Subject: Remote-controlled car that turns into a robot, 1:32

Hello,

We make toys in our own plant, on our own lines and with tooling we own. For next year's range we need a 1:32 sports car that raises itself into a standing robot when the child presses one button, and folds back the same way. Nothing may be added or taken off. It drives and steers on smooth indoor floors and answers our existing 2.4 GHz handset. It should have lights and sound. We plan 100,000 a year.

To fit our display box, the car may be at most 175 mm long, 85 mm wide over everything and 55 mm high. The robot should look big beside it: at least 130 mm tall, but no more than 150 mm wide. With cells it may weigh 180 g at most. It should drive at 0.25 m/s or more, and change form in 3 seconds or less.

The supply is 4.5 V from ordinary cells that any supermarket sells, and ordinary running may take 2 W. Children put cells in the wrong way round; that must do no harm. The cells must be reachable only with a tool, and nothing small may come loose when they are changed.

Children will also push the raised robot down by hand, hold an arm back while it opens, and push the car along the floor. None of that may break it. The robot must stay up with the motors off. We want 3,000 changes of form from it, and it must pass EN 71-1 and EN 62115.

Our target is 9 euros ex works, without cells and including the tools spread over two years. Please count every tool, motor and painting step you ask for.

Regards,
Product management

# The design

Positions are in mm: x across, y rearward, z up from the floor.

**1. What has to be lifted, and what can stay down**

The heavy things are the cells, motors and gears. If they rose with the body, three AAA cells alone would add 0.0345 kg × 9.81 × 85 mm = 29 N mm to the lift. So the tail stays on the floor as a pedestal with all of them in it, and what rises is mostly shells. With an estimated 30 g in chest, head and arms, the load is 0.030 × 9.81 × 85 = 25 N mm; torso, back link and roof bring it to about 37 N mm.

**2. Keeping the chest level with one motor**

A single hinge would tip the nose up by 80° and need a second drive to level it. Instead, torso and back link are two 85 mm links of a parallelogram. They swing through 80°, from 4° below level to 14° short of upright, and carry the nose 88 mm up and 64 mm back without turning it. The lower pivots are 41.5 mm apart. The links come no closer than 23° to the line through them, so the linkage never reaches dead centre. The roof rides on the back link, and its tip ends 148 mm above the floor.

**3. Arms and head without motors**

Two arm motors of 4.2 g would add 0.0084 × 9.81 × 85 = 7 N mm to the lift, and their cost. The torso already turns 80° against the chest, so a 7 mm crank on it pushes a slider 8.5 mm. The slider turns a 6.8 mm lever on each upper bar through 77°. Each door hangs on two 34 mm bars that form a second parallelogram, and moves out 27.5 mm. Shut, the bars lie only about 4.6 mm apart, so pin play shows at the door; a torsion spring on each rear post takes it up. The head stands on a sprung lever, and the closing roof presses it down.

**4. A lift that holds, yet gives way to a hand**

- The reduction is 25 × 4 × 4 × 4 = 1,600. A 12,000 rpm motor then turns the link at 45°/s unloaded, and an estimated 40°/s loaded: 2 s for 80°.
- The motor must give 37 / 1,600 = 0.023 N mm before losses. At its running current of 0.1 A, a 4.5 V motor of 12,000 rpm (1,257 rad/s) gives about 0.1 × 4.5 / 1,257 = 0.00036 N m, or 0.36 N mm. With a friction of 0.24 the worm passes on tan 5° / tan 18.5° = 26%, so it asks for 0.023 / 0.26 = 0.09 N mm and leaves three quarters for the other losses.
- The worm's lead angle is atan(1.26 / 14.5) = 5°, so it holds without power while its friction stays above about 0.09.
- A clutch ahead of the worm would never feel a child's push, because the worm locks. It therefore sits behind it, between the last 40-tooth gear and the 11-tooth pinion. It slips at an estimated 105 N mm at the link.
- At the highest estimated slip, 175 N mm, the sector's teeth carry 175 / 8.8 = 20 N over a 4 mm face; they bear an estimated 320 N mm. A steel hexagon key, 2.5 across flats, joins the sector to each leg of the link. One key alone would see 175 / (0.188 × 2.5³) = 60 MPa. The link's ABS seats, 2.4 mm long, are weaker: at half the torque each, their flats see up to 88 / (2 × 2.4 × 0.72²) = 35 MPa, near the 40 or so at which ABS yields. The seats must become longer, or the keys larger, before release.
- Two switches stop the lift at its ends, which is cheaper than an encoder. A 4 s time-out backs them up.

**5. Steering when the front wheels become hands**

Steered front wheels would need a linkage through the chest and arms. Two driven rear wheels and a swivel castor under the front of the base steer both forms. The front tyres are set 2 mm clear of the floor, or they would scrub in every turn. Play in the arm bars alone could use up those 2 mm, so a lug on each hand rides onto the edge of the chest frame's floor as the door shuts, and carries the wheel there. The lug's underside slopes, so that it still climbs on when the door hangs 2 mm low. Each rear wheel has an 8,000 rpm motor through 5 × 5 = 25 to 1. A 23.5 mm tyre then runs at 320 / 60 × 73.8 = 394 mm/s free, and an estimated 0.33 m/s loaded.

**6. Cells, wires and mistakes**

Three AA cells side by side take 43.5 mm, but the gears on the rear rims leave 40.8 mm between them. They would also add about 35 g to an estimated 150 g and pass the 180 g limit. Three AAA cells fit and give 4.5 V. Shoulders 5 mm apart beside each plus leaf let only a cell's pip reach it, and a transistor blocks reversed current. A suppressor diode takes what the motors generate when the car is pushed. The cell door has a tongue at one end and a captive M2 screw in a brass insert at the other.

The 0.7 mm lamp leads cross the ankle with slack, since the hinge draws 6 mm out. They climb inside the left leg to a socket in the shoulder, which the headlights plug into.

**7. Materials and tools at 100,000 a year**

- **Shells, frames and trim:** injection-moulded ABS in blue and black, with walls mostly 1.2 to 1.4 mm and 0.6 to 1° of draft on most standing features. Windows are black ABS, and dark trim is separate black pieces, so nothing needs painting.
- **Gears:** acetal always meshes with PA6, because like plastics wear faster on each other. One step gear serves three places.
- **Bars, slider and castor:** acetal, since they run mainly on steel and ABS.
- **Lenses:** PC. **Tyres:** one moulded rubber tyre, used four times.
- **Pins:** cold-headed steel, 1.5 and 2 mm in most places, pressed at one piece and running with 0.1 mm play in the other. Ball bearings would add cost for no need at these loads.
- **Contacts and springs:** stamped strip and wound wire.
- **Bought:** three N10 motors, switches, lamps, speaker, plugs, screws and cells.

**8. Assembly and service**

1. Fit insert, castor, contacts, power switch and feet to the base.
2. Build gears, clutch, sector, board and two of the motors into the right gear case. Fit the third motor and the end switches to the left half, and press it on. Add the wheel gears and screw the case to the base.
3. Key the back link to the sector and set the rear glazing on the case.
4. Close the torso, plug its leads in and pin it at the ankles.
5. Screw on the tail, fit the rear wheels, and screw the roof to the link while the bare torso lies forward.
6. Build head, slider, arms and door springs on the chest frame; pin it to torso and roof.
7. Close the nose, screw on the bumper, load the cells and test.

For service, draw the roof pins and unscrew the roof. Four screws free the tail; two plugs and four screws free the gearbox.

**9. Check against the brief**

- **Car size:** met; about 157 long of 175 allowed, 76 of 85 over the mirrors, under 47 of 55 high, at 1:32.
- **Robot:** met; about 148 tall, with 130 asked, and 131 wide over the mirrors, with 150 allowed.
- **Mass:** 150 g estimated; to be weighed.
- **Speed and change of form:** 0.33 m/s and 2 s estimated; to be tested.
- **One button, nothing added or removed:** nothing is added or removed, and one motor makes the whole change; the command from the handset is to be tested.
- **Handset, lights and sound:** provided for; the radio link is to be tested.
- **4.5 V, 2 W:** met by calculation, 0.3 A × 4.5 V = 1.35 W running. With both wheels held it draws 3.4 W until the motor fuses trip.
- **Reversed cells:** missed as yet, because a reversed cell overbends its minus leaf; the rest is to be tested. The transistor is a second guard only when two or three cells are reversed. A single one that touches is charged by the other two and may burst, so the shoulders must keep it off the plus leaf. They stand 2.8 mm out from the bay's end wall and the free leaf 2.4 mm, which leaves 0.4 mm; shoulders of 2.6 mm would leave 0.2 mm, less than the estimated 0.3 mm by which leaf and mouldings vary. The shortest pip, 0.8 mm, still presses the leaf by 0.4 mm. The longest cell with that pip bends its minus leaf by 1.3 mm, against 0.75 mm for a usual one. A reversed cell bends it further: its flat end rests on the shoulders, so the longest leaves the leaf only 47.6 − 2.8 − 44.5 = 0.3 mm of the bay and bends it by 2.1 mm. In a leaf 0.15 thick and 6.7 long that makes 1.5 × 200,000 × 0.15 × 2.1 / 6.7² = 2,100 MPa, and spring strip yields at roughly 1,500. The leaf must become thinner or longer, then be tested for lasting bend, with reversed cells too.
- **Tool access, no loose small parts:** tool access is met by the cross-recessed screw. Its neck hangs in a thread cut in 1.2 mm of ABS; whether that keeps it in the door has to be tested, and the door thickened there if not.
- **Pushing down, blocked arm, pushing along:** to be tested, once the back link's key seats are strengthened. Clutch slip may vary from 75 to 175 N mm with friction; the lowest is still twice the load.
- **Staying up unpowered:** to be tested, since it rests on worm friction.
- **3,000 changes, EN 62115:** to be tested.
- **EN 71-1:** missed as yet, because of finger traps between torso and back link; the rest is to be tested. A hand pushing the robot down can close them harder than the clutch would, and the folded chest lies almost on the torso, with no room for covers or a finger. The edges that close there must be rounded, and the pinch under a hand's push measured. Which edges a finger reaches, and what radius their thin walls allow, has still to be worked out.
- **Smooth floors:** driving and steering to be tested. The castor fork clears the floor by only 0.8 mm, so rugs will stop the car.
- **Cost:** not costed. There are 51 moulded shapes in eight materials and colours, three motors and no painting; the number of tools has still to be settled. One lift motor, end switches, shared gears and tyres, plain bores and unpainted plastics serve it.

Still open: the roof's rear edge passes the tail with only about 0.3 mm, which asks for careful moulding. The spread of the mouldings and the 0.15 mm play of the sector's bearings have to be summed against it, and the edge cut back if they use it up.

**Open points**

The model that follows doesn't yet have:

- rounded edges at the finger traps;
- longer seats for the steel keys in the back link, or larger keys;
- thinner or longer leaves on the cell contacts.

All three hold up its release.

design.py (build123d, millimetres) builds the pieces and their assembly, and ends with product, the parts list, where each made piece names the folder of its shop programs. Its other words: bodies: what moves as one, the first standing still; joins: how the copies of a body hold; joints: a tree, each at 0 in the pose drawn; stops: copies that meet at the end of a range; loops: pins that close a linkage; couples: gears, screws, belts and cables; followers: pushed along until they touch; rolls: how it runs on the floor; springs: their two ends; cables: drawn only; order: each copy with the way it comes from, and how far; show: about six seconds of the product at work; along: threaded on before the wire is fixed; yearly: how many are made in a year; spec: the ratings, loads, sizes and flows of such a product; drives: what moves each axis. Part 1 of 4:

FILE: design.py
"""Transforming car robot, 1:32. The tail is the pedestal; torso and roof are the two links of a
parallelogram that lifts the nose as a chest; a slider in the nose swings the doors out as arms."""

import math
from functools import cache

from build123d import *


# Body panels, and all that rides on them, are drawn where they lie in the folded car.
# Places are (y, z) on cross shafts and (x, y) on upright pins; an outline's third number is a corner radius.

# ---- Mouldings and fastenings
WALL = 1.2
PANEL = 1.4
DRAFT = 1.0
LOW_DRAFT = 0.6
SEAM = 0.35
PLAY, END_PLAY = 0.1, 0.2
SEAT = 0.04  # bond line under cemented trim
SCREW_D, SCREW_L, LONG_SCREW_L = 1.7, 5, 8
PILOT, SCREW_HOLE, BOSS = 1.35, 1.9, 3.8
PIN, AXLE = 1.5, 2.0
LIFT_SHAFT_AF, LIFT_SHAFT_D, LIFT_SHAFT_L = 2.5, 2.9, 10  # a hexagon key at each end of the sector, across flats and corners
TIGHT = 0.02  # under a knurl
GRIP = 0.05  # on the hexagon and on the gear case's pillars
FLANGE, FLANGE_T = 0.8, 1  # behind lenses and glazing
KNURLED_PINS = {"Ankle shaft": (AXLE, 40), "Nose shaft": (AXLE, 26), "Cowl shaft": (PIN, 16), "Worm wheel pin": (PIN, 18), "Step gear pin": (PIN, 12), "Crank pin": (PIN, 8), "Post pin": (PIN, 9), "Castor pin": (PIN, 7), "Castor axle": (1, 3.4), "Knuckle pin": (PIN, 5), "Lever pin": (PIN, 4)}

# ---- Lifting parallelogram
ANKLE = (1.5, 15.5)
ROOF_PIVOT = (38.5, 34.3)
LINK = 85
LEAN = 14
FOLD = 80


def polar(centre, radius, angle):
    return (centre[0] + radius * math.cos(math.radians(angle)), centre[1] + radius * math.sin(math.radians(angle)))


def meet(a, ra, b, rb):
    """The place ra from a and rb from b, to the left of the line from a to b."""
    span = math.dist(a, b)
    return polar(a, ra, heading(a, b) + math.degrees(math.acos((ra**2 + span**2 - rb**2) / (2 * ra * span))))


def heading(a, b):
    return math.degrees(math.atan2(b[1] - a[1], b[0] - a[0]))


def rect(u0, u1, v0, v1, r=0):
    return [(u0, v0, r), (u1, v0, r), (u1, v1, r), (u0, v1, r)]


def turned(points, centre, angle):
    return [(*polar(centre, math.hypot(*p[:2]), angle + heading((0, 0), p)), *p[2:]) for p in points]


CHEST_PIVOT = polar(ANKLE, LINK, 90 + LEAN + FOLD)
COWL_PIVOT = polar(ROOF_PIVOT, LINK, 90 + LEAN + FOLD)
RISE = tuple(up - down for up, down in zip(polar(ANKLE, LINK, 90 + LEAN), CHEST_PIVOT))

# ---- Wheels
TYRE_D, TYRE_W, TYRE_X, REAR_TYRE_X = 23.5, 8.5, 22.8, 23.5
RIM_D, SPOKES, RIM_WAIST, TYRE_BORE = 18, 14, 2.6, 17.6  # the tyre is stretched onto the rim
GATE_POCKET_W, GATE_POCKET_DEPTH = 2.4, 0.5  # in the end of the rear rim's hub, which runs against the base
BEAD_W, BEAD_H = 2, 0.7  # round the rim, in a groove of the tyre
FRONT_LIFT = 2  # the folded car runs on rear wheels and castor, and carries its front tyres clear of the floor
FRONT_WHEEL, REAR_WHEEL = (-60.5, TYRE_D / 2 + FRONT_LIFT), (40.5, TYRE_D / 2)
REAR_AXLE_HEAD, FRONT_AXLE_HEAD = REAR_TYRE_X + TYRE_W - 0.6, 19.1
ARCH_R = 13
CASTOR_D, CASTOR_W, CASTOR_TRAIL, SWIVEL_Y = 4, 1.4, 1.2, -13  # a swivel castor under the hump
CASTOR_HUB_D, CASTOR_TREAD = 1.8, 0.8  # only the hub runs against the fork
STEM_D, STEM_NECK, STEM_Z = 2.6, 1.6, (5.2, 9.7)
FORK_SIDE = [(-1.2, STEM_Z[0]), (1.2, STEM_Z[0]), (1.25, 3.9), (2.4, 2.6), (2.4, 0.8, 1.1), (0, 0.8, 1.1), (-1.2, 4.2)]
CASTOR, CASTOR_PIN = (SWIVEL_Y + CASTOR_TRAIL, CASTOR_D / 2), (SWIVEL_Y + (STEM_NECK + PIN + PLAY) / 2, 7.2)
FRONT_AXLE_L, REAR_AXLE_L, PIVOT_PIN_L, ROOF_PIN_L = 10.5, 14.5, 8, 4.6  # each is pressed home before its head can clamp what turns on it

# ---- Skins: each row is half a section, from the centre line outward
NOSE_NET = (
    ((0, -93.2, 3), (8, -93.2, 3), (17, -92.6, 3), (24.3, -89.3, 3), (29.6, -81.5, 3), (31.1, -70, 3), (31.6, -55, 3), (31.6, -37, 3)),
    ((0, -93, 10), (8, -93, 10), (17, -92.2, 10), (24.1, -88.7, 10), (29.4, -81, 10), (30.9, -70, 10), (31.4, -55, 10), (31.4, -37, 10)),
    ((0, -92.7, 17), (8, -92.7, 17), (16.7, -91.5, 17), (23.7, -87.6, 17.5), (29.1, -80.3, 19), (30.7, -70, 21), (31.2, -55, 22), (31.2, -37, 22)),
    ((0, -92.4, 20.8), (8, -92.4, 20.8), (16.3, -90.9, 21.4), (23.2, -86.6, 22.6), (28.7, -79.2, 24.4), (30.4, -69, 26), (30.8, -55, 27), (30.9, -37, 27)),
    ((0, -89, 21.7), (7, -89, 21.7), (14, -87.5, 22.5), (19.5, -83.5, 24.3), (23.5, -76.5, 27), (25.8, -67, 30), (27, -54, 32.3), (28, -37, 33.8)),
    ((0, -83, 23.1), (5, -83, 23.1), (10, -81.5, 23.7), (14, -78, 25.1), (17, -72.5, 27.2), (19.5, -64, 30), (21.5, -53, 32), (23, -37, 33.2)),
    ((0, -76, 25.2), (3.5, -76, 25.2), (6.5, -75, 25.6), (9, -72.5, 26.5), (11, -68, 28), (12.5, -61, 29.9), (14, -52, 31.4), (15, -37, 32.8)),
    ((0, -69, 27.4), (1.5, -69, 27.4), (3, -68, 27.57), (4, -66, 27.91), (4.7, -63, 28.42), (5, -58, 29.27), (5, -50, 30.63), (5, -37, 32.84)),
)
BUMPER_NET = (
    ((0, -93.2, 3), (8, -93.2, 3), (16.6, -92.4, 3), (22.6, -87.2, 3), (28, -79.8, 3), (30.6, -70, 3), (31.4, -55, 3), (31.4, -37, 3)),
    ((0, -93.1, 10), (8, -93.1, 10), (17, -92.5, 10), (23.9, -88.5, 10), (29.3, -80.9, 10), (31, -70, 10), (31.4, -55, 10), (31.4, -37, 10)),
    ((0, -92.9, 17), (8, -92.9, 17), (16.9, -92, 17), (24.3, -88.4, 17), (29.7, -80.8, 17), (31.1, -70, 17), (31.3, -55, 17), (31.3, -37, 17)),
    ((0, -92.2, 25), (8, -92.2, 25), (16.2, -90.6, 25), (23, -86.3, 25), (28.6, -79, 25), (30.3, -69, 25), (30.8, -55, 25), (30.9, -37, 25)),
)
DOOR_NET = (
    ((0, -58, 32), (12, -58, 32), (21, -58, 31.4), (27, -58, 31.5), (30.7, -58, 26.8), (31.2, -58, 22), (31.3, -58, 11), (31.5, -58, 2)),
    ((0, -42, 33), (12, -42, 33), (22, -42, 33), (27.8, -42, 33.5), (30.9, -42, 27), (31.2, -42, 22), (31.2, -42, 11), (31.6, -42, 2)),
    ((0, -22, 35), (12, -22, 35), (23, -22, 35), (29, -22, 35.3), (31.1, -22, 28), (31.5, -22, 22), (29.8, -22, 11), (31.6, -22, 2)),
    ((0, -2, 35), (12, -2, 35), (23, -2, 34.5), (28.6, -2, 34.3), (30.9, -2, 28), (31.3, -2, 22), (30.9, -2, 11), (31.6, -2, 2)),
    ((0, 16, 34), (12, 16, 34), (22, 16, 33.5), (27.6, 16, 33), (30.5, 16, 27.5), (31, 16, 22), (31.4, 16, 11), (31.6, 16, 2)),
)
CABIN_NET = (
    ((0, -58, 28), (9, -58, 28), (18, -58, 26), (24.3, -58, 23), (25.3, -58, 22), (26, -58, 19), (26.5, -58, 15)),
    ((0, -45, 34.7), (9, -45, 34.7), (18, -45, 33.3), (24, -45, 31.2), (25, -45, 29.6), (26.3, -45, 25), (27.5, -45, 19)),
    ((0, -30, 41.6), (8, -30, 41.6), (16, -30, 40.6), (22, -30, 38.8), (23.6, -30, 36.8), (26.4, -30, 32), (29, -30, 26)),
    ((0, -17, 46.4), (8, -17, 46.4), (15, -17, 45.8), (20, -17, 44.4), (21.8, -17, 42), (25.3, -17, 35), (29.3, -17, 27)),
    ((0, 0, 47), (8, 0, 47), (15, 0, 46.4), (20, 0, 45), (21.6, 0, 42.4), (24.8, 0, 35), (28.6, 0, 27)),
    ((0, 20, 45.2), (8, 20, 45.2), (15, 20, 44.5), (19.6, 20, 42.6), (21.2, 20, 40.4), (24, 20, 34), (27.5, 20, 27)),
)
TAIL_NET = (
    ((0, 62.9, 2), (9, 62.9, 2), (19, 62.8, 2), (28.1, 62, 2), (31.4, 55.6, 2), (31.8, 42, 2), (31.7, 20, 2), (31.6, -3, 2)),
    ((0, 62.5, 12), (9, 62.5, 12), (19, 62.4, 12), (27.7, 61.6, 12), (31.1, 55.4, 12), (31.6, 42, 12), (31.4, 20, 12), (31.3, -3, 12)),
    ((0, 62.1, 23), (9, 62.1, 23), (19, 62, 23), (27.3, 61.1, 23), (30.7, 55.2, 23), (31.3, 42, 23), (31, 20, 22), (31, -3, 23)),
    ((0, 61.8, 30), (9, 61.8, 30), (18.5, 61.7, 30), (26.8, 60.7, 30.5), (30.3, 54.6, 32), (31, 42, 32), (30.2, 20, 27), (30.7, -3, 28)),
    ((0, 61.6, 35), (8, 61.6, 35), (17.5, 61.5, 35), (24, 59.8, 35), (26.8, 53.5, 35.8), (26.6, 42, 34.3), (27, 20, 30.3), (27.5, -3, 32)),
    ((0, 61.4, 40), (8, 61.4, 40), (16.5, 61, 39.8), (21, 58.3, 39), (22.6, 51.5, 38.6), (23.5, 42, 35.8), (24.3, 20, 35), (24.3, -3, 36.5)),
    ((0, 57, 40.3), (7, 57, 40.3), (13, 56.3, 40.3), (17.3, 54.5, 40.3), (20, 49.3, 40.5), (21, 40, 41), (21.6, 20, 43), (21.6, -3, 44)),
    ((0, 50, 41.4), (5, 50, 41.4), (9, 49, 41.6), (11, 47, 41.9), (12.5, 43, 42.4), (13, 36, 43.4), (13, 20, 45), (13, -3, 46.4)),
    ((0, 43, 42.6), (1.5, 43, 42.6), (3, 42, 42.7), (4, 40, 42.9), (4.7, 36, 43.3), (5, 30, 43.9), (5, 18, 45.1), (5, -3, 47.2)),
)
BELLY_NET = (
    ((0, 40, 5), (4, 40, 5), (9, 40, 5.4), (14, 40, 5.4), (19, 40, 2.7), (24, 40, -3)),
    ((0, 50, 6.4), (4, 50, 6.4), (9, 50, 6.2), (14, 50, 5.6), (19, 50, 2.6), (24, 50, -3)),
    ((0, 58, 7.9), (4, 58, 7.9), (9, 58, 6.4), (14, 58, 5), (19, 58, 2.4), (24, 58, -3)),
    ((0, 66, 9.3), (4, 66, 9.3), (9, 66, 7.1), (14, 66, 4.7), (19, 66, 2.3), (24, 66, -3)),
    ((0, 76, 9.9), (4, 76, 9.9), (9, 76, 7.7), (14, 76, 4.8), (19, 76, 2.2), (24, 76, -3)),
    ((0, 86, 9), (4, 86, 9), (9, 86, 7.2), (14, 86, 4.6), (19, 86, 2.2), (24, 86, -3)),
)

# ---- Nose
NOSE_Z = 5.6
NOSE_SIDE = [(-96, 4), (-77.7, 4), (-74.9, 22.4, 12), (-66, 26.5, 14), (-57, 26.2, 6), (-52.6, 24.6), (-47.6, 27.6, 10), (-41.2, 33), (-41.2, 38), (-96, 38)]
NOTCH = [(0, -79.6), (6.5, -78.7, 1.5), (14, -57.3, 4), (26.2, -44), (26.2, -30), (0, -30)]
NOTCH_LIP_Z, NOTCH_LIP_END = 21.6, -51
GRILLE = [(0, 19.1), (7, 19.1), (13.6, 19.6, 0.8), (14.3, 17.7, 2), (13.3, 15.5, 2), (8, 12.9, 1), (5.4, 6.5), (0, 6.5)]
BEZEL = [(0, 18), (12.8, 18), (13.4, 20.2), (14.7, 19.9, 0.6), (15.3, 17.6, 2), (14.1, 14.7, 2), (9, 12.2, 1), (6.4, 6.2), (0, 6.2)]
MESH_PITCH, MESH_BAR, MESH_RIB = 1.5, 0.55, 0.45
HEADLAMP = [(16.3, 19.5), (16.3, 17.4), (21, 17.3, 6), (25.2, 18.7, 3), (27.2, 21.9, 0.8), (22, 20.7)]
HEADLAMP_FLUTES = (17.4, 18.6, 19.8, 21, 22.6)
HEADLAMP_FLANGE_X = 23.2  # the flange ends short of the screw boss
BUMPER = [(0, 7.1), (14.8, 7.1), (15.5, 9.5, 8), (17.1, 11.9, 4), (25, 16, 8), (29, 19.2, 2), (35, 19.8), (35, NOSE_Z), (0, NOSE_Z)]
BONNET_LINE = [(18.6, -86), (21.6, -76), (24, -64), (25.4, -52), (25.9, -52), (24.5, -64), (22.1, -76), (19.1, -86)]
NOSE_SCREW, BUMPER_EAR_Z = (24.2, -77.3), 12.4
HEAD_LED, HEAD_LED_TURN, LAMP_HOLE, LAMP_HOLE_D = (17.7, -80.6, 19.7), 30, (18.4, -77), 4.2  # the wired lamp goes up through the hole
HOLD_DOWN = rect(7.2, 8.4, -84, -76.8)  # covers 2.6 of the slider or more

# ---- Chest frame and arm drive
FLOOR_Z = 15.0
FLOOR_TOP = FLOOR_Z + WALL
FLOOR = [(0, -88.6), (13, -88.2), (21.5, -84, 3), (26.6, -78.5, 2), (26.6, -74.6, 1), (20.6, -72.6), (20.6, -68, 1), (18.4, -65), (18.4, -54.8, 1.5), (13, -51.3), (0, -51.3)]
HEAD_WELL = [(0, -90), (5.8, -90), (5.8, -74.6), (8.3, -73), (8.3, -53), (6.7, -51), (6.7, -44.3), (0, -44.3)]
CHEEK_X, EAR_X = (8.6, 10.6), (10.8, 13)
COWL_LUG_X, ROOF_LUG_X, COWL_WALL_Y = (6.7, 10.2), (10.4, 12.4), (-44.05, -42.8)
FRONT_POST, REAR_POST = (18.3, -71), (16.3, -57)
BAR, BAR_SHUT, BAR_OPEN = 34, 11, 88
BAR_SWING = BAR_OPEN - BAR_SHUT
BAR_T, BAR_W, BAR_ROOT, EYE_D = 2, 2.6, 3.6, 4
UPPER_Z, LOWER_Z, BAR_CRANK = 19.1, 16.35, 2.8
CRANK_R, CRANK_SHUT = 7, 110
CRANK_PIN = polar(CHEST_PIVOT, CRANK_R, CRANK_SHUT)
STROKE = polar(CHEST_PIVOT, CRANK_R, CRANK_SHUT - FOLD)[0] - CRANK_PIN[0]
LEVER_R = STROKE / 2 / math.sin(math.radians(BAR_SWING / 2))
LEVER_PIN = polar(FRONT_POST, LEVER_R, 180 + BAR_SWING / 2)
SLIDER_X, SLIDER_Z, FORK_X = 14.6, FLOOR_TOP + 0.05, (1.6, 4.2, 5.5)
FRONT_KNUCKLE, REAR_KNUCKLE = (polar(post, BAR, 90 - BAR_SHUT) for post in (FRONT_POST, REAR_POST))
SPREAD = tuple(out - shut for out, shut in zip(polar(FRONT_POST, BAR, 90 - BAR_OPEN), FRONT_KNUCKLE))
# A spring on each rear post takes up the pins' play, and draws the shut door against chest frame and roof
SPRING_WIRE, SPRING_PITCH = 0.3, 0.4
DOOR_COIL_R, DOOR_LEGS, DOOR_PRELOAD = 1.15, (4.8, 5), 45
PIP_D, PIP_R, ANCHOR_ANGLE = 1.4, 4.2, 285
DOOR_LEG_ANGLE = 90 - BAR_OPEN - math.degrees(math.asin((DOOR_COIL_R + (PIP_D + SPRING_WIRE) / 2) / PIP_R))
DOOR_WIND = round(6 * 360 + ANCHOR_ANGLE - DOOR_LEG_ANGLE - 180, 1)
DOOR_COIL_Z = LOWER_Z + BAR_T + SPRING_WIRE / 2 + 0.03
ANCHOR = polar(polar(REAR_POST, 4, ANCHOR_ANGLE), DOOR_COIL_R + (PIP_D + SPRING_WIRE) / 2, ANCHOR_ANGLE - 90)

# ---- Doors
DOOR_X = 27.4
DOOR_SIDE = [(-50, 5.2), (-0.4, 5.2), (0, 10.8), (1.9, 12.4), (4.3, 18.3), (8.9, 27.3, 10), (10.2, 31.8), (10.8, 38), (-40.5, 38), (-40.5, 32.7), (-47.1, 27.1, 10), (-53.8, 23.4)]
DOOR_BLADE = [(-40, 8.9), (-8, 10.6), (-2.8, 12.7), (-3.2, 13.7), (-12, 13), (-40, 10)]
DOOR_SILL = [(-46, 4), (2, 4), (2, 7.8), (-43, 7.2)]
DOOR_CREASE = [(-30, 26.4), (12, 27.1), (12, 28.3), (-30, 27.5)]
DOOR_RIB = [(-38, 28.6), (6, 28.4), (6, 29.3), (-38, 29.5)]
FIST_X = (19.2, 20.8)
FIST = [(-68.5, 7.5, 2), (-64, 4.8, 1), (-51, 6), (-46, 6), (-46, 16), (-64, 16), (-65.4, 14.6), (-67.5, 14.6, 1.5)]
HAND_LUG = [(19.4, 15), (20.6, 15), (20.6, 17.6), (18.2, 17.6), (16.5, 18.8), (16.5, 18.4), (17.9, FLOOR_TOP + PLAY), (19.4, FLOOR_TOP + PLAY)]  # (x, z); rides onto the chest frame's floor and carries the shut door
MIRROR, MIRROR_X, MIRROR_PEG = (-33.5, 26.6), 31.1, 2
BRACKET_X, BRACKET_SEAT = (27, 28.2), 24.6
BRACKET_SCREW, BRACKET_PEG = (-25.5, 22), (-30.5, 17)

# ---- Roof and back link
DECK = [(-84, 22.6), (-70, 27.6), (-57, 30.9), (-42, 32.5), (-20, 33.2), (0, 32.7), (20, 30.9)]
ROOF_PLAN = [(0, -79.1), (6.1, -78.2, 1.2), (13.55, -57.05, 4), (25.7, -43.8), (25.7, -40.6), (27, -37), (27, -10), (26.6, 9.7), (21, 11.4), (12, 12), (0, 12)]
ROOF_RIM = [(0, -77.3), (4.9, -76.6, 1), (12, -56.2, 4), (16.5, -51.2), (15.6, -50.4), (10.9, -55.7, 4), (4.1, -75.6), (0, -76.2)]
BONNET_VENT = [(0, -70.4), (6.6, -70, 1), (9.6, -62.5), (0, -63.2)]
SIDE_WINDOW = [(-42, 31), (9.4, 31), (8.8, 40.2), (-3, 42.2, 20), (-17, 41, 14)]
WIPERS = ([(-11, -48.6), (2, -49.8), (2, -48.8), (-11, -47.6)], [(1, -47.9), (17, -46.5), (17, -45.5), (1, -46.9)])
LINK_X = (17.5, 20)
LINK_Z = 39
ROOF_SCREW, ROOF_RIB_Y = (14, 3.5), (-3.5, 10.5)
LINK_STOP = [(22.6, 38.1), (27.4, 38.2), (27.4, 40), (22.9, 40)]  # meets the leg within 2 degrees past upright
LINK_LEG = [(-4, LINK_Z + WALL), (-4, 30, 3), (8, 24.6), (16.2, 19.6), (25.2, 10.8, 8), (34.4, 7.6, 3), (37.3, 13.5), (41.9, 35, 3), (38.5, 38.2, 3), (35, 35.5, 3), (31.9, 16.6, 3.2), (25.8, 19.4, 7), (21.2, 24.5, 10), (19.6, 30, 12), (21.3, 36.2), (15.6, 36.2), (11, LINK_Z + WALL)]
LINK_REST = turned(rect(4, 7.2, -WALL, -0.01), LINK_LEG[2], heading(LINK_LEG[2], LINK_LEG[3]))  # the folded body lies on it

# ---- Tail
TAIL_Z, SKIRT_Z = 4, 10
TAIL_SIDE = [(0.2, TAIL_Z), (0.6, 10.4), (2.5, 12), (5, 18), (9.6, 27, 10), (10.9, 31.6), (12.5, 42), (13.4, 50), (66, 50), (66, SKIRT_Z), (45, SKIRT_Z), (45, TAIL_Z)]
BULKHEAD_Y, JAMB_X = 8.0, 26.2
BLOCK_X, BLOCK_Z = (17, 26.5), 10.5
ANKLE_BLOCK, STEP = (-2.6, 20), (5.8, 23.2)  # front y, top z
SLOT_X = (17.2, 20.4)
GLAZING = [(0, 15), (20.3, 15), (20.3, 43), (17, 52.5, 4), (0, 54.5)]
QUARTER = [(15.4, 39.7, 0.5), (14, 32, 0.5), (20, 32.4), (33, 35.2, 0.8), (24, 38.4, 20)]
QUARTER_X, QUARTER_FLANGE = 20.9, [(15.6, 28), (31, 28), (31, 42), (26.5, 42), (26.5, 35), (15.6, 35)]  # the flange keeps clear of the back link
QUARTER_BAR = [(20.3, 31), (20.7, 31), (23.2, 40), (22.8, 40)]
TAIL_SEAM = [(7.6, 15.2), (25.2, 15.6), (25.2, 16.1), (7.9, 15.7)]
TAIL_RAIL = [(21.2, 17.5), (22, 17.5), (22.6, 36), (22.2, 44), (21.2, 44)]
GLAZING_KEY = (30, 33)  # on both halves of the gear case
GLAZING_TAB = rect(4, 12, 14.3, 17)  # one each side, under the tail's front strip
TAIL_LAMP, LAMP_SEAT, LAMP_T = [(21, 48.5, 0.6), (22.8, 49, 0.6), (24.2, 55.3, 1), (20.6, 58.2, 1), (18.6, 54.6, 1)], 0.6, 1.1
TAIL_FLARE = [(25, 0), (25.4, 18, 9), (33, 27.2, 12), (48, 27.8, 12), (56, 22.5, 6), (70, 22), (70, 0)]
TAIL_BLADE = [(-2, 0), (3.2, 0), (4.6, 11), (9.5, 19.5, 6), (13.5, 28.4), (6, 28.4), (-2, 14)]
TAIL_SCREWS = ((22.3, 2.4), (22.6, 56.4))

# ---- Base
BASE_Z, LIP_Z, DECK_Z = 1.2, 3.9, 3.5
LIP_R, LIP_Y = 24.2, 3.9
BASE_X, BASE_FRONT, BASE_TOP = 26.2, -4.9, 10.4
HUMP, HUMP_X, HUMP_R = (-12.3, 4.8), 3.5, 6.3
FOOT_X = (3.7, 15.6)
FOOT_PEG = (9.6, -3)
CELL_D, CELL_L, CELL_PITCH, CELL_Z = 10.3, 44.3, 10.6, 7.8  # IEC LR03
BAY_X, BAY_Y, BAY_TOP = 16.05, (11.2, 58.8), 14.3
DOOR_SCREW_Y, DOOR_EAR_Z = 6.4, 3
DOOR_TONGUE = 2.7  # behind the bay: the cell door's tongue, and the base's bar on which it lies
CELL_RIB_W, CELL_RIB_H = 1.1, 2.6  # along the cell door, between the cells
CAPTIVE_D, CAPTIVE_L, CAPTIVE_NECK, INSERT_D, INSERT_L = 2, 5, (1.4, 2), 3, 3  # the M2 thread is turned through the door's tapped hole, which then holds it by the neck
CELL_WAYS = ((1, 1), (0, -1), (-1, 1))  # each cell's lane, and 1 if its plus end points forward
PLUS_SHOULDER, PLUS_GAP = 2.8, 5  # only the pip of an IEC LR03 reaches the leaf between them
STRIP, LEAF_W, LEAF_BEND_R, LEAF_SPAN, LEAF_SEAT = 0.15, 4.4, 0.6, 1.4, 0.4
POD_Z = TAIL_Z + WALL
SPEAKER, SPEAKER_D, SPEAKER_T = (23, 18.9, 12.9), 15, 3.6
POWER_SWITCH, SWITCH_PITCH = (-24, 18), 2.5
ANKLE_LUG_X = (17.4, 20)

# ---- Gearing: module 0.4, 20 degrees, pinions shifted out and wheels in
MODULE, SHIFT, BACKLASH = 0.4, 0.3, 0.06
SET_IN = 0.05  # the last stages stand this much closer, since their load takes up the play of their bearings
MOTOR_TEETH, PINION_TEETH, WHEEL_TEETH, RIM_TEETH = 8, 10, 40, 50
WORM_TEETH, CLUTCH_TEETH, SECTOR_TEETH, SECTOR_CUT = 25, 11, 44, 12
WORM_R, WORM_TURNS, WORM_WHEEL_WAIST, FACE = 2.3, 5, 3.8, 2
MOTOR_W, MOTOR_T, MOTOR_L, MOTOR_SHAFT = 12, 10, 12, 1.0  # size N10
MOTOR_SCREW_D, MOTOR_SCREW_L, MOTOR_SCREW_R, MOTOR_TAG_R, MOTOR_TAG_L = 1.6, 3, 4.5, 4.3, 1.5
CASE_X = 15.8


def centres(a, b):
    return MODULE * (a + b) / 2


CLUTCH = polar(ROOF_PIVOT, centres(CLUTCH_TEETH, SECTOR_TEETH) - SET_IN, 278)
WORM_WHEEL = (29.8, 35.8)
MIDDLE_GEAR = meet(CLUTCH, centres(PINION_TEETH, WHEEL_TEETH), WORM_WHEEL, centres(PINION_TEETH, WHEEL_TEETH))
LIFT_MOTOR = (-8.3, WORM_WHEEL[0] - WORM_R - MODULE * WORM_TEETH / 2, 30.6)
IDLER = polar(REAR_WHEEL, centres(PINION_TEETH, RIM_TEETH) - SET_IN, 50)
WHEEL_MOTOR = polar(IDLER, centres(MOTOR_TEETH, WHEEL_TEETH), 56)
MIDDLE_X, CLUTCH_X, SECTOR_X, IDLER_X = -1.6, 1.2, (5.7, 9.7), 17.5
PINION_L, CLUTCH_END, SPRING_X = 2.6, 10, (-5.8, -1.8)
RIM_GEAR_X, PIVOT_PIN_HEAD = (20.4, 22), IDLER_X + FACE + PINION_L + END_PLAY
MOTOR_SCREW = polar(WHEEL_MOTOR, MOTOR_SCREW_R, 90)
DOG_R, DOG_H, DOG_FLANK = (2.2, 3.8), 0.4, 30
CLUTCH_DISC_D, CLUTCH_FACE = 9, 1.5  # the clutch gear's teeth stand back from its disc, clear of the middle gear's boss
CLUTCH_COIL_D, CLUTCH_WIRE, CLUTCH_PIN_L, CLUTCH_COLLAR, CLUTCH_SPIGOT = 3.4, 0.45, 20, 0.6, 3
SECTOR_FIRST = 194
JOURNAL_D, JOURNAL_PLAY, JOURNAL_X = 4.6, 0.15, (13.2, CASE_X - PLAY)
VANE_ANGLE, VANE_R, VANE_END = 230, (3.9, 8), 14.8
SWITCH_R, SWITCH_X, SWITCH_BODY = 6.8, (12, CASE_X), (1.5, 4.7)  # plungers square to the vane, which moves 0.12 a degree there
CASE = [(9.8, BAY_TOP), (60.4, BAY_TOP), (59.8, 34, 2), (55, 37.4, 2), (45, 39, 10), (30, 40.6, 10), (14, 40.8, 1), (13.2, 29), (9.8, 21, 2)]
CASE_SCREWS, PILLAR_D, PILLAR_BOSS_D = ((12.5, 17.4), (58.2, 17)), 3.4, 5.3
CASE_LUG_X = (CASE_X + WALL, CASE_X + WALL + 1.5)
CASE_KEY = rect(REAR_WHEEL[0] - 0.8, REAR_WHEEL[0] + 0.8, BAY_TOP - 0.5, BAY_TOP + 2)  # sets each half over its wheel's axle
WIRE_CLIP = (24, 38.3)
WIRE_NOTCH = (15.3, 17.9, BAY_TOP - 1, 16.2)
BOARD_Y, BOARD_Z, BOARD_W, BOARD_H, BOARD_T = 15.8, 29.7, 31.2, 19, 1.0
AERIAL_PAD = (-13.3, 7.8)
# JST SH side-entry sockets, 1 mm pitch, each with another number of pins: pins, and x of the mouth on the board.
# The lamps' socket lies along the foot of its front
SOCKETS = {"Motor": (4, -9.6), "Supply": (5, -1), "Switch": (6, 8.6), "Lamp": (2, 7)}
SOCKET_L, SOCKET_T, SOCKET_MOUTH, LAMP_SOCKET_Y, PLUG_IN, PLUG_OUT = 4.25, 2.95, 8.6, -6.4, 3, 2

# ---- Torso: x across, y up from the ankle shaft, z forward from its back
TORSO_LEAN, ANKLE_H = 15.8, 4.8
SHOULDER = polar((0, ANKLE_H), LINK, LEAN - TORSO_LEAN)
TORSO_CRANK = polar(SHOULDER, CRANK_R, CRANK_SHUT - 90 - FOLD - TORSO_LEAN)
TRUNK = [(0, 46), (2.9, 46), (6.5, 44), (15.4, 44), (16.9, 55), (17.1, 67.5), (15.3, 72.5), (16.6, 80), (0, 81)]
LEG = ((-4.5, 5.2, 15.8, 7.6, 3), (1, 4.8, 16.2, 7.6, 3.4), (8, 4.6, 16.5, 6.7, 4), (16, 4.5, 16.7, 6.6, 4), (19.4, 5.6, 15.3, 6.1, 3.3), (21, 6.4, 14.5, 5.2, 3), (25.6, 6.4, 14.5, 5.2, 3), (27.8, 5.3, 15.2, 6.5, 3), (38, 3.9, 16, 7.1, 3), (45, 2.7, 16.2, 6.4, 3), (51, 1.8, 16.2, 5, 3))  # y, x from, x to, height, radius
LEG_X, HEEL, HEEL_LUG_X = 10.4, -2.9, 4.2
THIGH_PLATE = ([(14, 30.8), (17.2, 30.6), (17.6, 44), (17.6, 52.2), (16, 54.8), (12, 47), (8.6, 39.6)], [(14.6, 35), (15.4, 35), (16.4, 40.1), (16, 48), (15.3, 49.5), (12.9, 45.6), (9.5, 40)])
HORNS = [(0, 76.2), (1, 73.6), (3.8, 72.1), (3.7, 75.6, 2), (5.6, 77.9, 1.6), (8.4, 75.6, 5), (10.4, 70, 8), (10.4, 65.6), (11.2, 65.6), (12.7, 69, 4), (12, 73.2), (13, 79.9), (0, 80.7)]
ARMOUR = [(0, 76), (0.9, 73.5), (3.95, 71.85), (3.85, 75.55, 1.9), (5.6, 77.7, 1.5), (8.3, 75.5, 5), (10.25, 70, 8), (10.25, 65.45), (11.3, 65.45), (12.85, 69, 4), (12.15, 73.2), (13.2, 80.1), (18.5, 80.1), (17.6, 76.6), (15.9, 72.6), (18.3, 72), (16.9, 69), (13.3, 65.5), (12.9, 60), (11.9, 50.3), (6.1, 47.9), (4.9, 50.3), (0, 45.6)]
SHIELD = [(0, 71), (5.2, 70.4), (5.8, 65), (5, 58), (4.6, 52.8), (0, 50.2)]
RIB_PLATE = [(12.1, 64), (10.7, 64.3), (5.7, 57.8), (5.4, 51.5), (10.5, 55.4), (11.8, 58.9)]
LENS_Y, LENS_D, LENS_SEAT, LENS_SPIGOT = 64.7, 9.6, 10.8, 7
BELLY_WINDOW = [(0, 51.8), (6.9, 51.8), (6.9, 68), (4.5, 70.4), (0, 70.4)]
BELLY_LED = (73.6, 6.3)
LEG_SEAMS = ([(8.2, 35.2), (8.6, 35.2), (8.1, 43.6), (7.7, 43.6)], [(6.6, 16.9), (14.4, 16.9), (14.4, 17.3), (6.6, 17.3)])
KNEE_Y, KNEE_CAP_Y, KNEE_CAP_D = 23.3, 31.2, 6.6
SHIN_TRIM = [(0, 15.7), (3, 15.7), (2.7, 13.8), (3.6, 10.4), (4.4, 1.7), (2.8, 2.6), (1.3, 5.7), (2.2, 6.7), (1.3, 11.1), (0, 11.1)]
BACK_PLATE = [(0, HEEL), (14.2, HEEL), (15, 16), (13, 21), (13, 25.6), (14.5, 38), (14.7, 45), (15.5, 55), (15.6, 67.3), (13.8, 72.4), (15, 78.6), (13, 78.7), (13, 81.6), (0, 81.6)]
HEAD_WINDOW = [(0, 48.6), (6.8, 48.6, 1), (8.2, 56), (8.2, 77, 2), (0, 77)]
TORSO_SCREWS = ((10.2, 36), (11, 75.4))
HEEL_HOLE, GROMMET_HOLE, CHEST_SOCKET = (LEG_X, 1), 3, (5.5, 79)  # for the lamps' leads
BACK_RIB, BACK_RIB_X, BACK_RIB_Y = 1.8, ((8.2, 9.25), (12.75, 13.8)), (62, 77.4)  # carry the shoulder ears

# ---- Head: x across, y back and z up from the middle of the neck's foot
NECK = (-63.4, 24.6)
HELMET = ((4, 3, 3.4, 3.2), (6.2, 4.6, 5.1, 4.9), (9, 6.3, 6.1, 6.4), (12, 7, 6.5, 7), (15.5, 7, 6.7, 7), (18.5, 5.8, 5.8, 6), (20.5, 3.9, 4.1, 4.2), (21.5, 1.6, 1.8, 1.8))  # z, half width, to the front, to the back
NECK_R, COLLAR_T = 4.8, 1.4
VISOR = [(0, 13.4), (4, 14.1), (4.7, 12.6), (2.2, 11.1), (1, 12), (0, 12.2)]
VISOR_RIM = [(0, 14.6), (4.9, 15.2), (5.7, 12.3), (2.4, 9.8), (0, 10.4)]
MOUTH = [(0, 8.4), (1.9, 6.9), (0.8, 5.5), (0.3, 4), (0, 4)]
JAW = [(0, 9.1), (2.3, 7.6), (4.2, 8.7), (5.8, 10.9), (6.4, 9.2), (3.9, 6), (0.5, 2.5), (0, 2.5)]
JAW_PLAN = [(0, -7.2), (1.2, -7), (4, -5.6, 4), (6.8, -2.6), (6.9, -1), (0, -1)]
NOSE_PLATE = [(0, 10.1), (1.9, 9.5), (2.7, 8.9), (2.1, 7.4), (0, 7.4)]
BROW = [(0, 17.1), (3.2, 16.8, 6), (5.7, 15.5), (5.9, 16.6), (3.6, 18.4, 5), (0, 18.8)]
CREST = [(0, 18), (3.4, 17.8), (2.6, 23), (0, 23)]
RIDGE = [(3.9, 17.9), (5.3, 16.9), (5.6, 21), (3.9, 22)]
CHEEK = [(2.9, 9.6), (4.4, 9.2), (5.9, 11.3), (5.7, 11.9)]
HEAD_GATE_X, HEAD_GATE_ROOM = 5, 1.3  # the neck lever is notched under the gates of both halves
HEAD_PEG, HEAD_PEG_D = (4, 16.4), 1.2
EAR_Z, EAR_D, EAR_X_OUT = 13.2, 5.6, 7.4
HEAD_DIP = 62
ARBOR_D, HEAD_COIL_R, HEAD_COIL_X, HEAD_LEGS, HEAD_PRELOAD = 3.6, 2.05, -3.1, (10.6, 7), 60
NECK_HEEL = (9.3, -1.45)  # the edge of the neck lever on which the spring bears
HEEL_TO_COWL = (COWL_PIVOT[0] - NECK[0] - NECK_HEEL[0], COWL_PIVOT[1] - NECK[1] - NECK_HEEL[1])
HEAD_LEG_ANGLE = heading((0, 0), HEEL_TO_COWL) + math.degrees(math.asin((HEAD_COIL_R + SPRING_WIRE / 2) / math.hypot(*HEEL_TO_COWL)))
HEAD_WIND = round(6 * 360 + HEAD_LEG_ANGLE + 90, 1)  # the second leg hangs plumb
PLUNGER_TRAVEL, PLUNGER_SPARE = 0.6, 0.3  # pressed at the end of the lift, and the stroke that is left


# ---- Sketches and features
def spot(axis, u, v, along):
    return Vector({"x": (along, u, v), "y": (u, along, v), "z": (u, v, along)}[axis])


def both(half):
    """A whole outline from its half, which starts and ends on the centre line."""
    whole = [*half, *((-p[0], *p[1:]) for p in half[-2:0:-1])]
    return [p for k, p in enumerate(whole) if p[0] or whole[k - 1][1] != p[1]]


def moved(points, du=0.0, dv=0.0):
    return [(p[0] + du, p[1] + dv, *p[2:]) for p in points]


def outline(axis, points, along, grow=0.0):
    """A closed sketch with rounded corners, square to the axis and grown all round."""
    flat = [Vector(*p[:2]) for p in points]
    sense = math.copysign(1, sum(a.cross(b).Z for a, b in zip(flat, flat[1:] + flat[:1])))
    corners = []
    for k, p in enumerate(points):
        before, after = flat[k] - flat[k - 1], flat[(k + 1) % len(flat)] - flat[k]
        a, b = before.normalized(), after.normalized()
        turn = math.atan2(a.cross(b).Z, a.dot(b))
        tip = flat[k] + (a + b).cross(Vector(0, 0, sense)) * (grow / (1 + a.dot(b)))
        if len(p) < 3 or not p[2]:
            corners.append([tip])
            continue
        lean = math.tan(abs(turn) / 2)
        r = max(min(p[2], 0.48 * min(before.length, after.length) / lean) + grow * math.copysign(1, turn * sense), 0.15)
        corners.append([tip - a * r * lean, tip + (b - a).normalized() * r * (1 / math.cos(turn / 2) - 1), tip + b * r * lean])
    corners = [[spot(axis, p.X, p.Y, along) for p in corner] for corner in corners]
    edges = []
    for corner, following in zip(corners, corners[1:] + corners[:1]):
        edges += [Edge.make_three_point_arc(*corner)] if len(corner) > 1 else []
        edges.append(Edge.make_line(corner[-1], following[0]))
    return Wire(edges)


def pad(axis, points, start, end, draft=0.0, grow=0.0):
    """An outline extruded along the axis; it leans in from start to end by the draft."""
    foot = outline(axis, points, start, grow)
    if not draft:
        return Solid.extrude(Face(foot), spot(axis, 0, 0, end - start))
    return Solid.make_loft([foot, outline(axis, points, end, grow - abs(end - start) * math.tan(math.radians(draft)))], ruled=True)


def block(x0, x1, y0, y1, z0, z1, draft=0.0, r=0):
    return pad("z", rect(x0, x1, y0, y1, r), z0, z1, draft)


def peg(axis, at, d, start, end, draft=0.0, tip=None):
    """A round boss or hole, d across at its start."""
    plane, length = Plane(spot(axis, *at, start), z_dir=spot(axis, 0, 0, end - start)), abs(end - start)
    tip = d - 2 * length * math.tan(math.radians(draft)) if tip is None else tip
    return Solid.make_cylinder(d / 2, length, plane) if tip == d else Solid.make_cone(d / 2, tip / 2, length, plane)


def bore(axis, at, d, mouth, end, lead=0.25, draft=0.0):
    """A hole with a lead-in at its mouth."""
    inward = math.copysign(lead, end - mouth)
    return peg(axis, at, d, mouth, end, draft).fuse(peg(axis, at, d + 4 * lead, mouth - inward, mouth + inward, tip=d))


def hexagon(at, across_flats, angle):
    return [polar(at, across_flats / math.sqrt(3), angle + 60 * k) for k in range(6)]


def hex_bore(at, angle, mouth, end):
    """The seat of the lift shaft, with a lead-in; x falls from the mouth to the end."""
    lead_in = Solid.make_loft([outline("x", hexagon(at, LIFT_SHAFT_AF - GRIP + more, angle), x) for more, x in ((1, mouth + 0.25), (0, mouth - 0.25))], ruled=True)
    return pad("x", hexagon(at, LIFT_SHAFT_AF - GRIP, angle), mouth - 0.25, end).fuse(lead_in)


def lug(at, radius, foot, x0, x1):
    """An upright eye round a cross shaft, drafted from its foot."""
    (y, z), up = at, math.copysign(1, at[1] - foot)
    top = z + up * radius
    side = [(y - radius - 0.3, top - up * 15), (y + radius + 0.3, top - up * 15), (y + radius, top, radius), (y - radius, top, radius)]
    return pad("x", side, x0 - 1, x1 + 1) & block(x0, x1, y - 2 * radius, y + 2 * radius, foot, top + up, LOW_DRAFT)


def lathe(axis, at, profile):
    """A profile of (radius, along) revolved about the axis."""
    face = Face(Wire.make_polygon([spot(axis, at[0] + r, at[1], along) for r, along in profile]))
    return Solid.revolve(face, 360, Axis(spot(axis, *at, 0), spot(axis, 0, 0, 1)))


def pair(*shapes):
    return [*shapes, *(shape.mirror(Plane.YZ) for shape in shapes)]


def join(*shapes):
    add(list(shapes))


def cut(*shapes):
    add(list(shapes), mode=Mode.SUBTRACT)


def keep(shape):
    add(shape, mode=Mode.INTERSECT)


def knots(count):
    return [0] * 3 + [k / (count - 3) for k in range(count - 2)] + [1] * 3


def weights(count, t):
    """What each of count control points gives to a cubic spline at t."""
    k, t = knots(count), min(max(t, 0), 1 - 1e-12)
    w = [float(a <= t < b) for a, b in zip(k, k[1:])]
    for d in (1, 2, 3):
        w = [(w[i] and w[i] * (t - k[i]) / (k[i + d] - k[i])) + (w[i + 1] and w[i + 1] * (k[i + d + 1] - t) / (k[i + d + 1] - k[i + 1])) for i in range(len(w) - 1)]
    return w


def blend(points, t):
    w = weights(len(points), t)
    return tuple(sum(share * p[i] for share, p in zip(w, points)) for i in range(3))


@cache
def mesh_of(net):
    """The whole net of a skin, and the way in which each of its points moves outward."""
    rows = [[(-x, y, z) for x, y, z in row[:0:-1]] + list(row) for row in net]
    us, vs = ([sum(knots(n)[i + 1 : i + 4]) / 3 for i in range(n)] for n in (len(rows[0]), len(rows)))

    def on(grid, u, v):
        return Vector(blend([blend(row, u) for row in grid], v))

    normals = [[(on(rows, u + 0.01, v) - on(rows, u - 0.01, v)).cross(on(rows, u, v + 0.01) - on(rows, u, v - 0.01)).normalized() for u in us] for v in vs]
    sense = math.copysign(1, normals[-1][len(us) // 2].Z)
    grid = [[tuple(n) for n in row] for row in normals]
    ways = [[(2 * n - on(grid, u, v)) * sense for n, u in zip(row, us)] for row, v in zip(normals, vs)]
    for end in (0, -1):
        level = [i for i in (1, 2) if len({p[i] for p in rows[end]}) == 1]
        ways[end] = [Vector(*(0 if i in level else c for i, c in enumerate(way))) if level else Vector(0, 0, 1) for way in ways[end]]
    return rows, ways


@cache
def skin(net, out=0.0):
    """The solid under a sculpted skin, which is laid over its sections; out moves the skin outward."""
    rows, ways = mesh_of(net)
    grid = [[tuple(Vector(p) + way * out) for p, way in zip(*row)] for row in zip(rows, ways)]
    across = [[blend(row, k / 48) for k in range(49)] for row in grid]
    points = [[blend(column, k / 24) for column in zip(*across)] for k in range(25)]
    face = Face.make_surface_from_array_of_points(points, tol=0.02, min_deg=3, max_deg=3)
    sides, ends = ([min(face.edges(), key=lambda edge: edge.distance_to(p)) for p in marks] for marks in ((points[12][0], points[12][-1]), (points[0][24], points[-1][24])))
    caps = [Face(Wire([edge, Edge.make_line(edge @ 1, edge @ 0)])) for edge in ends]
    sides = [edge if (edge @ 0 - Vector(points[0][k])).length < 0.1 else edge.reversed() for edge, k in zip(sides, (0, -1))]
    return Solid(Shell([face, *caps, Face.make_surface_from_curves(*sides)]))


def relief(net, height, *regions):
    """Raised details on a skin."""
    return [skin(net, height) & region for region in regions]


def teeth(count, shift, start, end, only=None, backlash=BACKLASH):
    """Involute teeth about x, the first of them toward +y."""
    pitch, angle = MODULE * count / 2, math.radians(20)
    root, tip = pitch - MODULE * (1.25 - shift), pitch + MODULE * (0.95 + shift - (0.1 if count < 12 else 0))

    def involute(r):
        t = math.acos(min(1, pitch * math.cos(angle) / r))
        return math.tan(t) - t

    def flank(k, side):
        thick = MODULE * (math.pi / 2 + 2 * shift * math.tan(angle)) - backlash
        return [spot("x", *polar((0, 0), r, 360 * k / count + side * math.degrees(thick / 2 / pitch + involute(pitch) - involute(r))), start) for r in (root, (root + tip) / 2, tip)]

    edges, last = [], only or count
    for k in range(last):
        rising, falling = flank(k, -1), flank(k, 1)[::-1]
        edges += [Edge.make_three_point_arc(*rising), Edge.make_line(rising[-1], falling[0]), Edge.make_three_point_arc(*falling)]
        if only and k == last - 1:
            edges += [Edge.make_line(falling[-1], (start, 0, 0)), Edge.make_line((start, 0, 0), flank(0, -1)[0])]
        else:
            edges.append(Edge.make_line(falling[-1], flank(k + 1, -1)[0]))
    return Solid.extrude(Face(Wire(edges)), (end - start, 0, 0))


def in_mesh(at, count, angle, other, other_count):
    """The angle of the gear at other, whose teeth fall between those of the gear at at."""
    line = heading(at, other)
    return line + 180 - ((angle - line) * count + 180) / other_count


def other_hand(shape):
    with BuildPart() as part:
        add(shape)
        mirror(about=Plane.YZ, mode=Mode.REPLACE)
    return part.part


# ---- Nose
def behind_bumper(gap=SEAM):
    return pad("y", both(BUMPER[:-2] + [(35, 0), (0, 0)]), -72, -96, LOW_DRAFT, grow=gap)


def nose_windows():
    return [pad("y", both(GRILLE), -96, -89), *pair(pad("y", HEADLAMP, -70, -96, -LOW_DRAFT) - skin(NOSE_NET, -PANEL - 0.3))]


@cache
def make_nose():
    with BuildPart() as nose:
        join(skin(NOSE_NET))
        join(*relief(NOSE_NET, 0.35, pad("y", both(BEZEL), -96, -85)))
        keep(pad("x", NOSE_SIDE, -35, 35).fuse(block(-26.6, 26.6, -90, -50, 8, 36)))
        lip = pad("z", both(NOTCH), 34, NOTCH_LIP_Z, DRAFT, grow=1.7) & block(-25, 25, -85, NOTCH_LIP_END, 34, NOTCH_LIP_Z - 1, DRAFT)
        posts = ((FRONT_POST, UPPER_Z + BAR_T + PLAY), (REAR_POST, DOOR_COIL_Z + SPRING_PITCH * DOOR_WIND / 360 + SPRING_WIRE))
        pillars = [peg("z", NOSE_SCREW, BOSS, FLOOR_TOP, 30, -DRAFT), *(peg("z", post, 3.6, z, 34, -LOW_DRAFT) for post, z in posts)]
        rib = pad("z", HOLD_DOWN, SLIDER_Z + WALL + END_PLAY, 28, -DRAFT)
        cut(skin(NOSE_NET, -PANEL).cut(lip, *pair(*pillars, rib)))
        cut(pad("z", both(NOTCH), 36, NOTCH_LIP_Z - 0.5, DRAFT, grow=0.1))
        cut(behind_bumper())
        cut(*nose_windows())
        cut(*(line - skin(NOSE_NET, -0.2) for line in pair(pad("z", BONNET_LINE, 21.5, 36))))
        cut(*pair(bore("z", NOSE_SCREW, PILOT, FLOOR_TOP, FLOOR_TOP + 5), *(peg("z", post, PIN + 2 * PLAY, z, 24.3, LOW_DRAFT) for post, z in posts)))
    return nose.part

@cache
def make_bumper():
    x, y = NOSE_SCREW
    with BuildPart() as bumper:
        join(skin(BUMPER_NET) & pad("y", both(BUMPER), -72, -96, LOW_DRAFT))
        keep(pad("x", NOSE_SIDE, -35, 35))
        ear = pad("y", rect(x - 2.4, 33, BUMPER_EAR_Z + 0.03, BUMPER_EAR_Z + WALL - 0.04), y + 1.6, y - 12, -LOW_DRAFT)
        cut(skin(BUMPER_NET, -PANEL).cut(*pair(ear)))
        cut(*pair(pad("z", [(x - 0.9, y - 0.95, 0.85), (x + 0.9, y - 0.95, 0.85), (x + 1, y + 3), (x - 1, y + 3)], BUMPER_EAR_Z - 1, FLOOR_Z)))
    return bumper.part


@cache
def make_grille():
    field, half_width, half_height = Face(outline("y", both(GRILLE), 0, -0.75)), (MESH_PITCH - MESH_BAR) / 2, (MESH_PITCH - MESH_RIB) / 2
    cells = [(column * MESH_PITCH, 8 + (row + column % 2 / 2) * MESH_PITCH) for column in range(-8, 9) for row in range(8)]
    front = max(skin(NOSE_NET, -0.2).faces(), key=lambda face: face.area)
    floors = {(x, z): front.find_intersection_points(Axis((x, -96, z), (0, 1, 0)))[0][0].Y + 0.5 for x, z in cells if field.is_inside((x, 0, z))}
    with BuildPart() as grille:
        join(skin(NOSE_NET, -0.2) & pad("y", both(GRILLE), -96, -86, grow=-2 * SEAT))
        join(skin(NOSE_NET, -PANEL - SEAT) & pad("y", both([(0, 6.3), (7.2, 6.3), (15.4, 15), (15.4, 18), (0, 18)]), -96, -86))
        cut(skin(BUMPER_NET, -2.9), block(-20, 20, -96, -80, 0, BUMPER[0][1]))
        cut(*(block(x - half_width, x + half_width, y - 1.5, y, z - half_height, z + half_height) for (x, z), y in floors.items()))
    return grille.part


@cache
def make_left_headlight():
    """Goes in from behind, until its flange lies on the nose's inside."""
    with BuildPart() as lens:
        join(skin(NOSE_NET) & pad("y", HEADLAMP, -70, -96, LOW_DRAFT, grow=0.08))
        join(skin(NOSE_NET, -PANEL - SEAT) & pad("y", HEADLAMP, -70, -96, LOW_DRAFT, grow=FLANGE))
        cut(skin(NOSE_NET, -PANEL - FLANGE_T), skin(NOSE_NET, PLAY - PANEL) & block(HEADLAMP_FLANGE_X, 35, -96, -68, 14, 26))
        cut(*(block(x - 0.2, x + 0.2, -96, -80, 16, 23) - skin(NOSE_NET, -0.2) for x in HEADLAMP_FLUTES))
    return lens.part


def make_right_headlight():
    return other_hand(make_left_headlight())


# ---- Doors
@cache
def make_left_door():
    with BuildPart() as door:
        join(skin(DOOR_NET) & pad("x", DOOR_SIDE, DOOR_X, 35))
        join(*(detail & pad("x", DOOR_SIDE, DOOR_X + 1, 35) for detail in relief(DOOR_NET, 0.4, *(pad("x", line, 28, 35) for line in (DOOR_BLADE, DOOR_SILL, DOOR_CREASE)))))
        cut(skin(DOOR_NET, -PANEL) - pad("x", DOOR_RIB, 28.3, 32, -LOW_DRAFT))
        arch = peg("x", FRONT_WHEEL, 2 * (ARCH_R + 1.5), 30.6, FIST_X[0], LOW_DRAFT)
        join(arch & pad("x", rect(-54, -44, 5.3, 16.1), 30.6, FIST_X[0], LOW_DRAFT), arch & pad("x", [(-53, 14), (-44, 14), (-44, 24), (-52, 24), (-53, 23.3)], 30.6, 23.6, LOW_DRAFT))
        cut(peg("x", FRONT_WHEEL, 2 * ARCH_R + 0.2, 35, 18, LOW_DRAFT))
        join(pad("x", FIST, *FIST_X) & peg("x", FRONT_WHEEL, 2 * ARCH_R + 1.5, *FIST_X), peg("x", FRONT_WHEEL, 4.6, FIST_X[1], TYRE_X + 0.4), pad("y", HAND_LUG, -63.8, -61))
        join(*(pad("x", rect(-67.2, -64.4, z, z + 1.3), FIST_X[0], 18.1) for z in (8.6, 10.6, 12.6)), pad("x", [(-57.5, 8), (-49, 8), (-49, 15), (-57.5, 15.7)], FIST_X[0], 18.45))
        join(peg("x", BRACKET_SCREW, BOSS + 0.2, 30.6, BRACKET_SEAT + WALL, DRAFT), peg("x", BRACKET_PEG, 3.8, 30.2, BRACKET_X[1]), peg("x", BRACKET_PEG, 1.8, BRACKET_X[1], BRACKET_X[0]))
        join(pad("x", rect(MIRROR[0] - 2.1, MIRROR[0] + 2.1, MIRROR[1] - 1.7, MIRROR[1] + 1.7, 1.3), 29.2, MIRROR_X))
        cut(bore("x", FRONT_WHEEL, AXLE + PLAY, FIST_X[0], 24), bore("x", BRACKET_SCREW, PILOT, BRACKET_SEAT + WALL, 30.15), bore("x", MIRROR, MIRROR_PEG, MIRROR_X, 26))
    return door.part


def make_right_door():
    return other_hand(make_left_door())


def make_mirror():
    with BuildPart() as part:
        for x, half_length, half_height in ((0, 1.9, 1.4), (1.5, 1.9, 1.55), (3.2, 2, 1.9), (5, 1.8, 1.7), (6.2, 1.2, 1.15), (6.7, 0.5, 0.5)):
            with BuildSketch(Plane.YZ.offset(x)):
                Ellipse(half_length, half_height)
        loft()
        join(peg("x", (0, 0), MIRROR_PEG - SEAT, 0.5, -1.7))
    return part.part


@cache
def make_left_bracket():
    with BuildPart() as bracket:
        join(pad("x", [(-40.1, 17.5), (-33, 14.6), (-26.4, 11.9), (-21.1, 11.9), (-21.1, 22.5, 2), (-23.4, 25.2, 2), (-28, 25.2, 2), (-33, 22.7), (-40.1, 22.7)], *BRACKET_X))
        join(peg("x", BRACKET_SCREW, 6.4, BRACKET_X[0], BRACKET_SEAT, tip=5.6))
        for (x, y), z in ((FRONT_KNUCKLE, UPPER_Z), (REAR_KNUCKLE, LOWER_Z - BAR_CRANK)):
            jaw = [(BRACKET_X[0] + 0.2, y - 2.3), (BRACKET_X[0] + 0.2, y + 2.3), (x - 2, y + 2.1, 2), (x - 2, y - 2.1, 2)]
            for low in (z - 1.5, z + BAR_T + PLAY):
                join(pad("z", jaw, low - 1, low + 3) & pad("y", [(BRACKET_X[0] + 0.4, low), (BRACKET_X[0] + 0.4, low + 1.4), (x - 3, low + 1.33), (x - 3, low + 0.07)], y - 3, y + 3))
            cut(bore("z", (x, y), PIN - TIGHT, z - 1.5, z + BAR_T + 2))
        cut(peg("x", BRACKET_SCREW, BOSS + 0.3, 30, BRACKET_SEAT + WALL), peg("x", BRACKET_SCREW, SCREW_HOLE, 30, 20), peg("x", BRACKET_PEG, 1.9, 30, 26))
    return bracket.part


def make_right_bracket():
    return other_hand(make_left_bracket())


def make_upper_bar():
    """Along x from its post; the short lever takes the slider's push."""
    lever = polar((0, 0), LEVER_R, 180 + BAR_SWING / 2 - 90 + BAR_SHUT)
    half, root, low, high = BAR_W / 2, BAR_ROOT / 2, -BAR_T / 2, BAR_T / 2
    with BuildPart() as bar:
        join(pad("z", [(0, -root), (10, 1 - root, 20), (23, 1.2 - half, 20), (BAR - 3, -half), (BAR, -half), (BAR, half), (BAR - 3, half), (23, 1.2 + half, 20), (10, 1.2 + half, 20), (0, root)], low, high))
        join(pad("z", turned(rect(0, LEVER_R, -root, root), (0, 0), heading((0, 0), lever)), low, high))
        join(*(peg("z", at, EYE_D, low, high) for at in ((0, 0), (BAR, 0), lever)))
        cut(*(bore("z", at, d, face, 0) for at, d in (((0, 0), PIN + PLAY), ((BAR, 0), PIN + PLAY), (lever, PIN - TIGHT)) for face in (low, high)))
    return bar.part


def make_lower_bar():
    with BuildPart() as bar:
        join(pad("y", [(0, 0), (17.6, 0), (19.6, -BAR_CRANK), (BAR, -BAR_CRANK), (BAR, BAR_T - BAR_CRANK), (20.8, BAR_T - BAR_CRANK), (18.8, BAR_T), (0, BAR_T)], -BAR_W / 2, BAR_W / 2))
        for x, z in ((0, 0), (BAR, -BAR_CRANK)):
            join(peg("z", (x, 0), EYE_D, z, z + BAR_T))
            cut(bore("z", (x, 0), PIN + PLAY, z, z + BAR_T))
        join(peg("z", (PIP_R, 0), PIP_D, BAR_T, BAR_T + 2))  # for the door spring
    return bar.part


# ---- Roof: bonnet insert, windscreen, side windows and roof in one
@cache
def deck(out=0.0):
    line = [Vector(-32, y, z + out) for y, z in DECK]
    ends = [line[-1], Vector(-32, DECK[-1][0], 10 + out), Vector(-32, DECK[0][0], 10 + out), line[0]]
    return Solid.extrude(Face(Wire([Edge.make_spline(line), *Wire.make_polygon(ends, close=False).edges()])), (64, 0, 0))
